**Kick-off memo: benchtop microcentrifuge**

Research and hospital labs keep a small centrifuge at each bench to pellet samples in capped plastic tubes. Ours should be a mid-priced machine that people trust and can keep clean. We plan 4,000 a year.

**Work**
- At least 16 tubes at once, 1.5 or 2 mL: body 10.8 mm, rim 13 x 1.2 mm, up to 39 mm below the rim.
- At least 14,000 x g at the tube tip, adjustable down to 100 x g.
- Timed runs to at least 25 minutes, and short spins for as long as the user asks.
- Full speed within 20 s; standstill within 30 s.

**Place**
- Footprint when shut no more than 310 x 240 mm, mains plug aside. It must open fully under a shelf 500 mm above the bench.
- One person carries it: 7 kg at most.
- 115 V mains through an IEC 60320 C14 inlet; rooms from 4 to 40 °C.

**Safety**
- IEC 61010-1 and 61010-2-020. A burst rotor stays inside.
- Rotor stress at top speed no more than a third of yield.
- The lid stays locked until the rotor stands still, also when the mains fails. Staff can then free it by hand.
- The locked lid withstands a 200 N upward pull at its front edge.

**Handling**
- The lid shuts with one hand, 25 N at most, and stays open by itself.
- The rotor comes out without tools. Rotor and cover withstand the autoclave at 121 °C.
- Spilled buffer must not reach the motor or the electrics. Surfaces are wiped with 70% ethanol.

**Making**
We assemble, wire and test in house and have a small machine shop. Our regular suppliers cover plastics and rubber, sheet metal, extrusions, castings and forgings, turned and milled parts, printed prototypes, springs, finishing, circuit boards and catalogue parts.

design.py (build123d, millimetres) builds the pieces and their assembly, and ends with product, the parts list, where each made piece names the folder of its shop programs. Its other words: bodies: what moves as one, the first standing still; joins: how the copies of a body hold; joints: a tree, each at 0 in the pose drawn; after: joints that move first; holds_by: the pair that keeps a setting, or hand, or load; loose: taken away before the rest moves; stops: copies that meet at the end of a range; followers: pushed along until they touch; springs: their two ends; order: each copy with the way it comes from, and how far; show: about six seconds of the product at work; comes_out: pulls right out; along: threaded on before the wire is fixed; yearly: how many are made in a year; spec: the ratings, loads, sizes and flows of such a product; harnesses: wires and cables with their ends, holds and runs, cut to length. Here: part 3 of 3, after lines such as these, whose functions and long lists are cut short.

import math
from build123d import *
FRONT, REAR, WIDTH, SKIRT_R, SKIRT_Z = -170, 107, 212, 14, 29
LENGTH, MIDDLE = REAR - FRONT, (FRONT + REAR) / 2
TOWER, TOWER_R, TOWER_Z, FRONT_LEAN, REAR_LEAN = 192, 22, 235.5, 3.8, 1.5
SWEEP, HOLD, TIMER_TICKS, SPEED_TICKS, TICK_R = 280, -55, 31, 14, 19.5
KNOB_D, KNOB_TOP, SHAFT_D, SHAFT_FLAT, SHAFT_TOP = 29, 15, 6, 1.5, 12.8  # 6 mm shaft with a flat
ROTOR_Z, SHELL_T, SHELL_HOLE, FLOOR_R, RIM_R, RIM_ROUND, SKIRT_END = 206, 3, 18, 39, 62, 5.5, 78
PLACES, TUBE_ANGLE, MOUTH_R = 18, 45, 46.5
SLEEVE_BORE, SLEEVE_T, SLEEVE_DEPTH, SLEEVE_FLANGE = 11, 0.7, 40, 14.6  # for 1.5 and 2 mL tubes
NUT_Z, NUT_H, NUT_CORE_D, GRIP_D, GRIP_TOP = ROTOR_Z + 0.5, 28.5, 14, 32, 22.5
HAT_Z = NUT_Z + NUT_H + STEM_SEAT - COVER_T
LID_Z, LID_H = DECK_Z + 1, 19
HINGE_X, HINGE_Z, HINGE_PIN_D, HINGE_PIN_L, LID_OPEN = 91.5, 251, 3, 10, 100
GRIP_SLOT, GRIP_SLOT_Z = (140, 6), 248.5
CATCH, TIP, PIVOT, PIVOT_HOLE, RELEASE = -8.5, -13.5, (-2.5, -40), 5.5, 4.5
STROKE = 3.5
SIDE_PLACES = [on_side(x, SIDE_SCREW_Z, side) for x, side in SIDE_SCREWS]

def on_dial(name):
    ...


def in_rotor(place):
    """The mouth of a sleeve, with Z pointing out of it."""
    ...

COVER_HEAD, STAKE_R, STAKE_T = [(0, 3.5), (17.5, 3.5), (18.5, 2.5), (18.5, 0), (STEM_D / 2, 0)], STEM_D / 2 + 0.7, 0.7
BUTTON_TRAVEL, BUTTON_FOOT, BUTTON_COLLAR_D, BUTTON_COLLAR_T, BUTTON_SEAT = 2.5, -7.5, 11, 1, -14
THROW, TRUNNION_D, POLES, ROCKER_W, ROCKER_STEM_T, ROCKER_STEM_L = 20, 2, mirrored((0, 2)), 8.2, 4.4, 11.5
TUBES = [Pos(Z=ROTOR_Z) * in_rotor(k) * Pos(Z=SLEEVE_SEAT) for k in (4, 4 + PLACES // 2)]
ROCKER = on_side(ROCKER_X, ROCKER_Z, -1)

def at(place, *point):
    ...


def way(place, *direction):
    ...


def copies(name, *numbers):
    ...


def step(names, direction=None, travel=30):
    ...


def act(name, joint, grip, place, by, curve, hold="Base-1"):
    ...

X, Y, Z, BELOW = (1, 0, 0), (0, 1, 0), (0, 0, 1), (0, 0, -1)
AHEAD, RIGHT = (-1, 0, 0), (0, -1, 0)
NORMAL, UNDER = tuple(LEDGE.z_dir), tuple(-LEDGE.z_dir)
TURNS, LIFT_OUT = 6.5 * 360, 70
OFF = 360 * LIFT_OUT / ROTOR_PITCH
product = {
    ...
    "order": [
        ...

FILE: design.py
        {"group": "drive", "steps": [
            step(["Motor-1", "Motor shaft-1"]), step("Motor plate-1", BELOW), step(copies("Conical washer", 7, 8, 9, 10), BELOW), step(copies("Motor screw", 4), BELOW),
            step("Motor boot-1", Z, 40), step("Spindle-1", Z), step("Drive pin-1", Y)]},
        step("@drive", Z, 60), step(copies("Conical washer", 4, 5, 6), Z), step(copies("Mount screw", 4, 5, 6), Z),
        step(copies("Earth lock washer", 4), Z), step(copies("Earth screw", 4), Z),  # each with its wire's ring under it
        {"put": ["Earth nut-1"], "path": [(0, 0, -5), (20, 20, 0), (0, 0, 40)]},
        {"group": "guard", "steps": [
            step("Guard bowl-1"), step("Guard plate-1", Z), step(copies("Post stud", 4) + copies("Bowl stud", 2), BELOW), step(copies("Post", 4), BELOW)]},
        step("@guard", Z, 210), step(copies("Post screw", 4), BELOW), step("Earth lock washer-5", BELOW), step("Earth nut-2", BELOW), step("Brace nut-1", BELOW),
        {"group": "latch", "steps": [step("Latch-1"), step("Latch bush-1", AHEAD, 10)]},
        {"group": "lock", "steps": [
            step("Lock frame-1"), step(copies("Clinch nut", 2), BELOW, 10), {"put": ["@latch"], "path": [(0.5, 0, 0), (0, 0, -1.5), (45, 0, 0)]},
            step("Latch pivot-1", X), step("Pivot nut-1", AHEAD), step("Latch spring-1", X),
            step("Lift spring-1", X), step("Lift plunger-1", BELOW, 80), step("Plunger clip-1", Y, 12),
            step(["Solenoid-1", "Solenoid rod-1"], X), step(copies("Solenoid screw", 2), AHEAD),
            step(["Lid switch-1", "Lid switch button-1"], X), step(copies("Switch screw", 2), X), step(copies("Switch nut", 2), AHEAD)]},
        {"put": ["@lock"], "path": [(0, 0, -9), (-60, 0, 0)]}, step(copies("Frame screw", 2), Z), step("Brace nut-2", BELOW, 15),
        step("Reed switch-1", BELOW, 15), step("Reed nut-1", BELOW, 45),
        {"group": "rotor", "steps": [
            step("Rotor hub-1"), step("Rotor shell-1", Z), step(copies("Rivet", 3), Z),
            *[step(f"Sleeve-{k + 1}", way(in_rotor(k), 0, 0, 1), 45) for k in range(PLACES)]]},
        step("@rotor", Z, 70),
        {"group": "nut", "steps": [step("Rotor nut-1"), step("Nut grip-1", Z)]}, step("@nut", Z),  # the grip is moulded on
        *[step(f"Tube-{k}", way(place, 0, 0, 1), 45) for k, place in enumerate(TUBES, 1)],
        {"group": "cover", "steps": [step("Rotor cover-1"), step("Cover knob-1", Z)]}, step("@cover", Z, 40),
        *[{"group": f"knob {k}", "steps": [step(f"Knob-{k}"), step(f"Knob ring-{k}", UNDER, 10)]} for k in (1, 2)],
        {"group": "housing", "steps": [
            step("Housing-1"), *[step(f"Insert-{k}", way(place, 0, 0, -1), 12) for k, place in enumerate(SIDE_PLACES, 1)],
            step("Dial plate-1", NORMAL, 10), step(["Timer-1", "Timer shaft-1"], UNDER, 60), step(["Potentiometer-1", "Potentiometer shaft-1"], UNDER, 60),
            step(copies("Panel nut", 2), NORMAL, 20), step(["@knob 1", "@knob 2"], NORMAL, 20),
            step(["Push switch-1", "Button-1", "Button spring-1"], UNDER, 60), step("Ring nut-1", NORMAL, 20), step("Lamp-1", NORMAL, 25)]},
        step("@housing", Z, 240), {"group": "deck", "steps": [step("Deck-1"), step("Throat seal-1", BELOW, 10)]},
        step("@deck", Z, 55), step(copies("Lock screw", 2), Z), step("Hinge plate-1", Z), step(copies("Hinge screw", 2), Z),
        *[step(f"Housing screw-{k}", way(place, 0, 0, 1), 15) for k, place in enumerate(SIDE_PLACES, 1)],
        {"group": "striker", "steps": [step("Striker-1"), step("Striker nut-1", Z)]},
        {"group": "lid", "steps": [
            step("Lid-1"), step("Hinge bracket-1", BELOW), step(copies("Bracket screw", 4), BELOW), step("@striker", BELOW), step("Lid magnet-1", BELOW),
            step("Lid liner-1", BELOW, 40), step(copies("Liner screw", 4), BELOW), step("Lid seal-1", BELOW)]},
        step("@lid", Z, 40),  # the striker pushes the sprung latch aside
        *[{"put": [f"Hinge pin-{k}"], "path": [(0, -10.5 * side, 0), (20, 0, 0)]} for k, side in ((1, 1), (2, -1))],  # a slip fit, pushed home with a probe
        step(copies("Keeper screw", 2), X, 20),
    ],
    "spec": {
        "size": [LENGTH, WIDTH, LID_Z + LID_H], "grams": 5900, "volts": 115, "watts": 250, "rpm": 14000, "rcf": 16000,
        "mates": [["Sleeve-1", "tube 1.5 hole"]], "wetted": copies("Tube", 2), "meets": ["water", "ethanol"], "range_c": [4, 40],
        "loads": [{"on": "Lid-1", "newtons": 200, "way": Z, "at": (-TOWER / 2 + 1, 0, GRIP_SLOT_Z + 3)}],
        "work": [{"drive": "unlock", "by": "motor", "out": "latch", "travel": RELEASE, "newtons": 185, "rated": 8}],
        "acts": [
            act("switch on", "mains", "Rocker-1", at(ROCKER, 8, 0, 5.3), [*copies("Rocker spring", 2), *[[f"Rocker plunger-{k}", f"Contact blade-{k}"] for k in (1, 2)]],
                [[0, 5], [4, 4.4], [6, 2.7], [11, 0], [16, -2.4], [THROW, -2.4]]),
            act("raise the lid", "lid", "Lid-1", (-TOWER / 2 + 1, 0, GRIP_SLOT_Z + 3), ["Lift spring-1", ["Lid seal-1", "Deck-1"]],
                [[0, -12], [0.4, -3.6], [2.6, -1], [3, 2.6], [60, 1.3], [90, 0], [LID_OPEN, -0.4]]),
            act("rotor fix", "nut", "Nut grip-1", (GRIP_D / 2, 0, NUT_Z + 10), [["Rotor nut-1", "Rotor hub-1"]], [[TURNS, 5], [30, 20], [0, 2000]], "Rotor shell-1"),
            act("tube from hole", "tube 1", "Tube-1", at(TUBES[0], 0, 6.2, 1.8), [["Tube-1", "Sleeve-5"]], [[0, 0.2], [SLEEVE_DEPTH, 0.03]], "Rotor shell-1"),
            act("rotor lid", "cover", "Cover knob-1", (COVER_HEAD[2][0], 0, HAT_Z + 2.5), [["Cover knob-1", "Rotor nut-1"]], [[TURNS, 5], [60, 10], [0, 500]], "Rotor shell-1"),
            act("lid latch", "lid", "Lid-1", (-TOWER / 2 + 10, 0, LID_Z + LID_H), ["Lift spring-1", "Latch spring-1", ["Lid seal-1", "Deck-1"]],
                [[LID_OPEN, 0.4], [90, 0], [60, -1.4], [3, -2.7], [2.6, 2], [0.4, 6], [0, 18]]),
            act("set the speed", "speed", "Knob-2", at(on_dial("speed"), 0, KNOB_D / 2, 8), ["grease in the potentiometer"], [[0, 20], [SWEEP, 20]]),
            act("wind the timer", "timer", "Knob-1", at(on_dial("timer"), 0, KNOB_D / 2, 8), ["clockwork spring of the bought timer"], [[0, 100], [SWEEP, 180]]),
            act("key press", "button", "Button-1", at(on_dial("button"), 0, 0, 12.5), ["Button spring-1"], [[0, 2], [BUTTON_TRAVEL, 4]]),
            act("lift the rotor out", "rotor", "Rotor shell-1", (RIM_R, 0, ROTOR_Z + 8), [["Rotor hub-1", "Spindle-1"]], [[0, 5], [1, 4], [LIFT_OUT, 4]]),
        ],
    },
    "show": [
        {"move": {"mains": THROW}, "seconds": 0.3}, {"light": True, "seconds": 0.2},
        {"move": {"unlock": STROKE}, "seconds": 0.2}, {"move": {"lid": LID_OPEN}, "seconds": 0.8},
        {"move": {"cover": OFF}, "seconds": 0.6}, {"move": {"tube 1": 30, "tube 2": 30}, "seconds": 0.4}, {"move": {"tube 1": 0, "tube 2": 0}, "seconds": 0.4},
        {"move": {"spin": 180}, "seconds": 0.5}, {"move": {"cover": 0}, "seconds": 0.6}, {"move": {"lid": 0}, "seconds": 0.8}, {"move": {"unlock": 0}, "seconds": 0.2},
        {"move": {"speed": SWEEP, "timer": 140}, "seconds": 0.8}, {"move": {"spin": 3600, "timer": 0}, "seconds": 1.2, "steady": True},
    ],
}
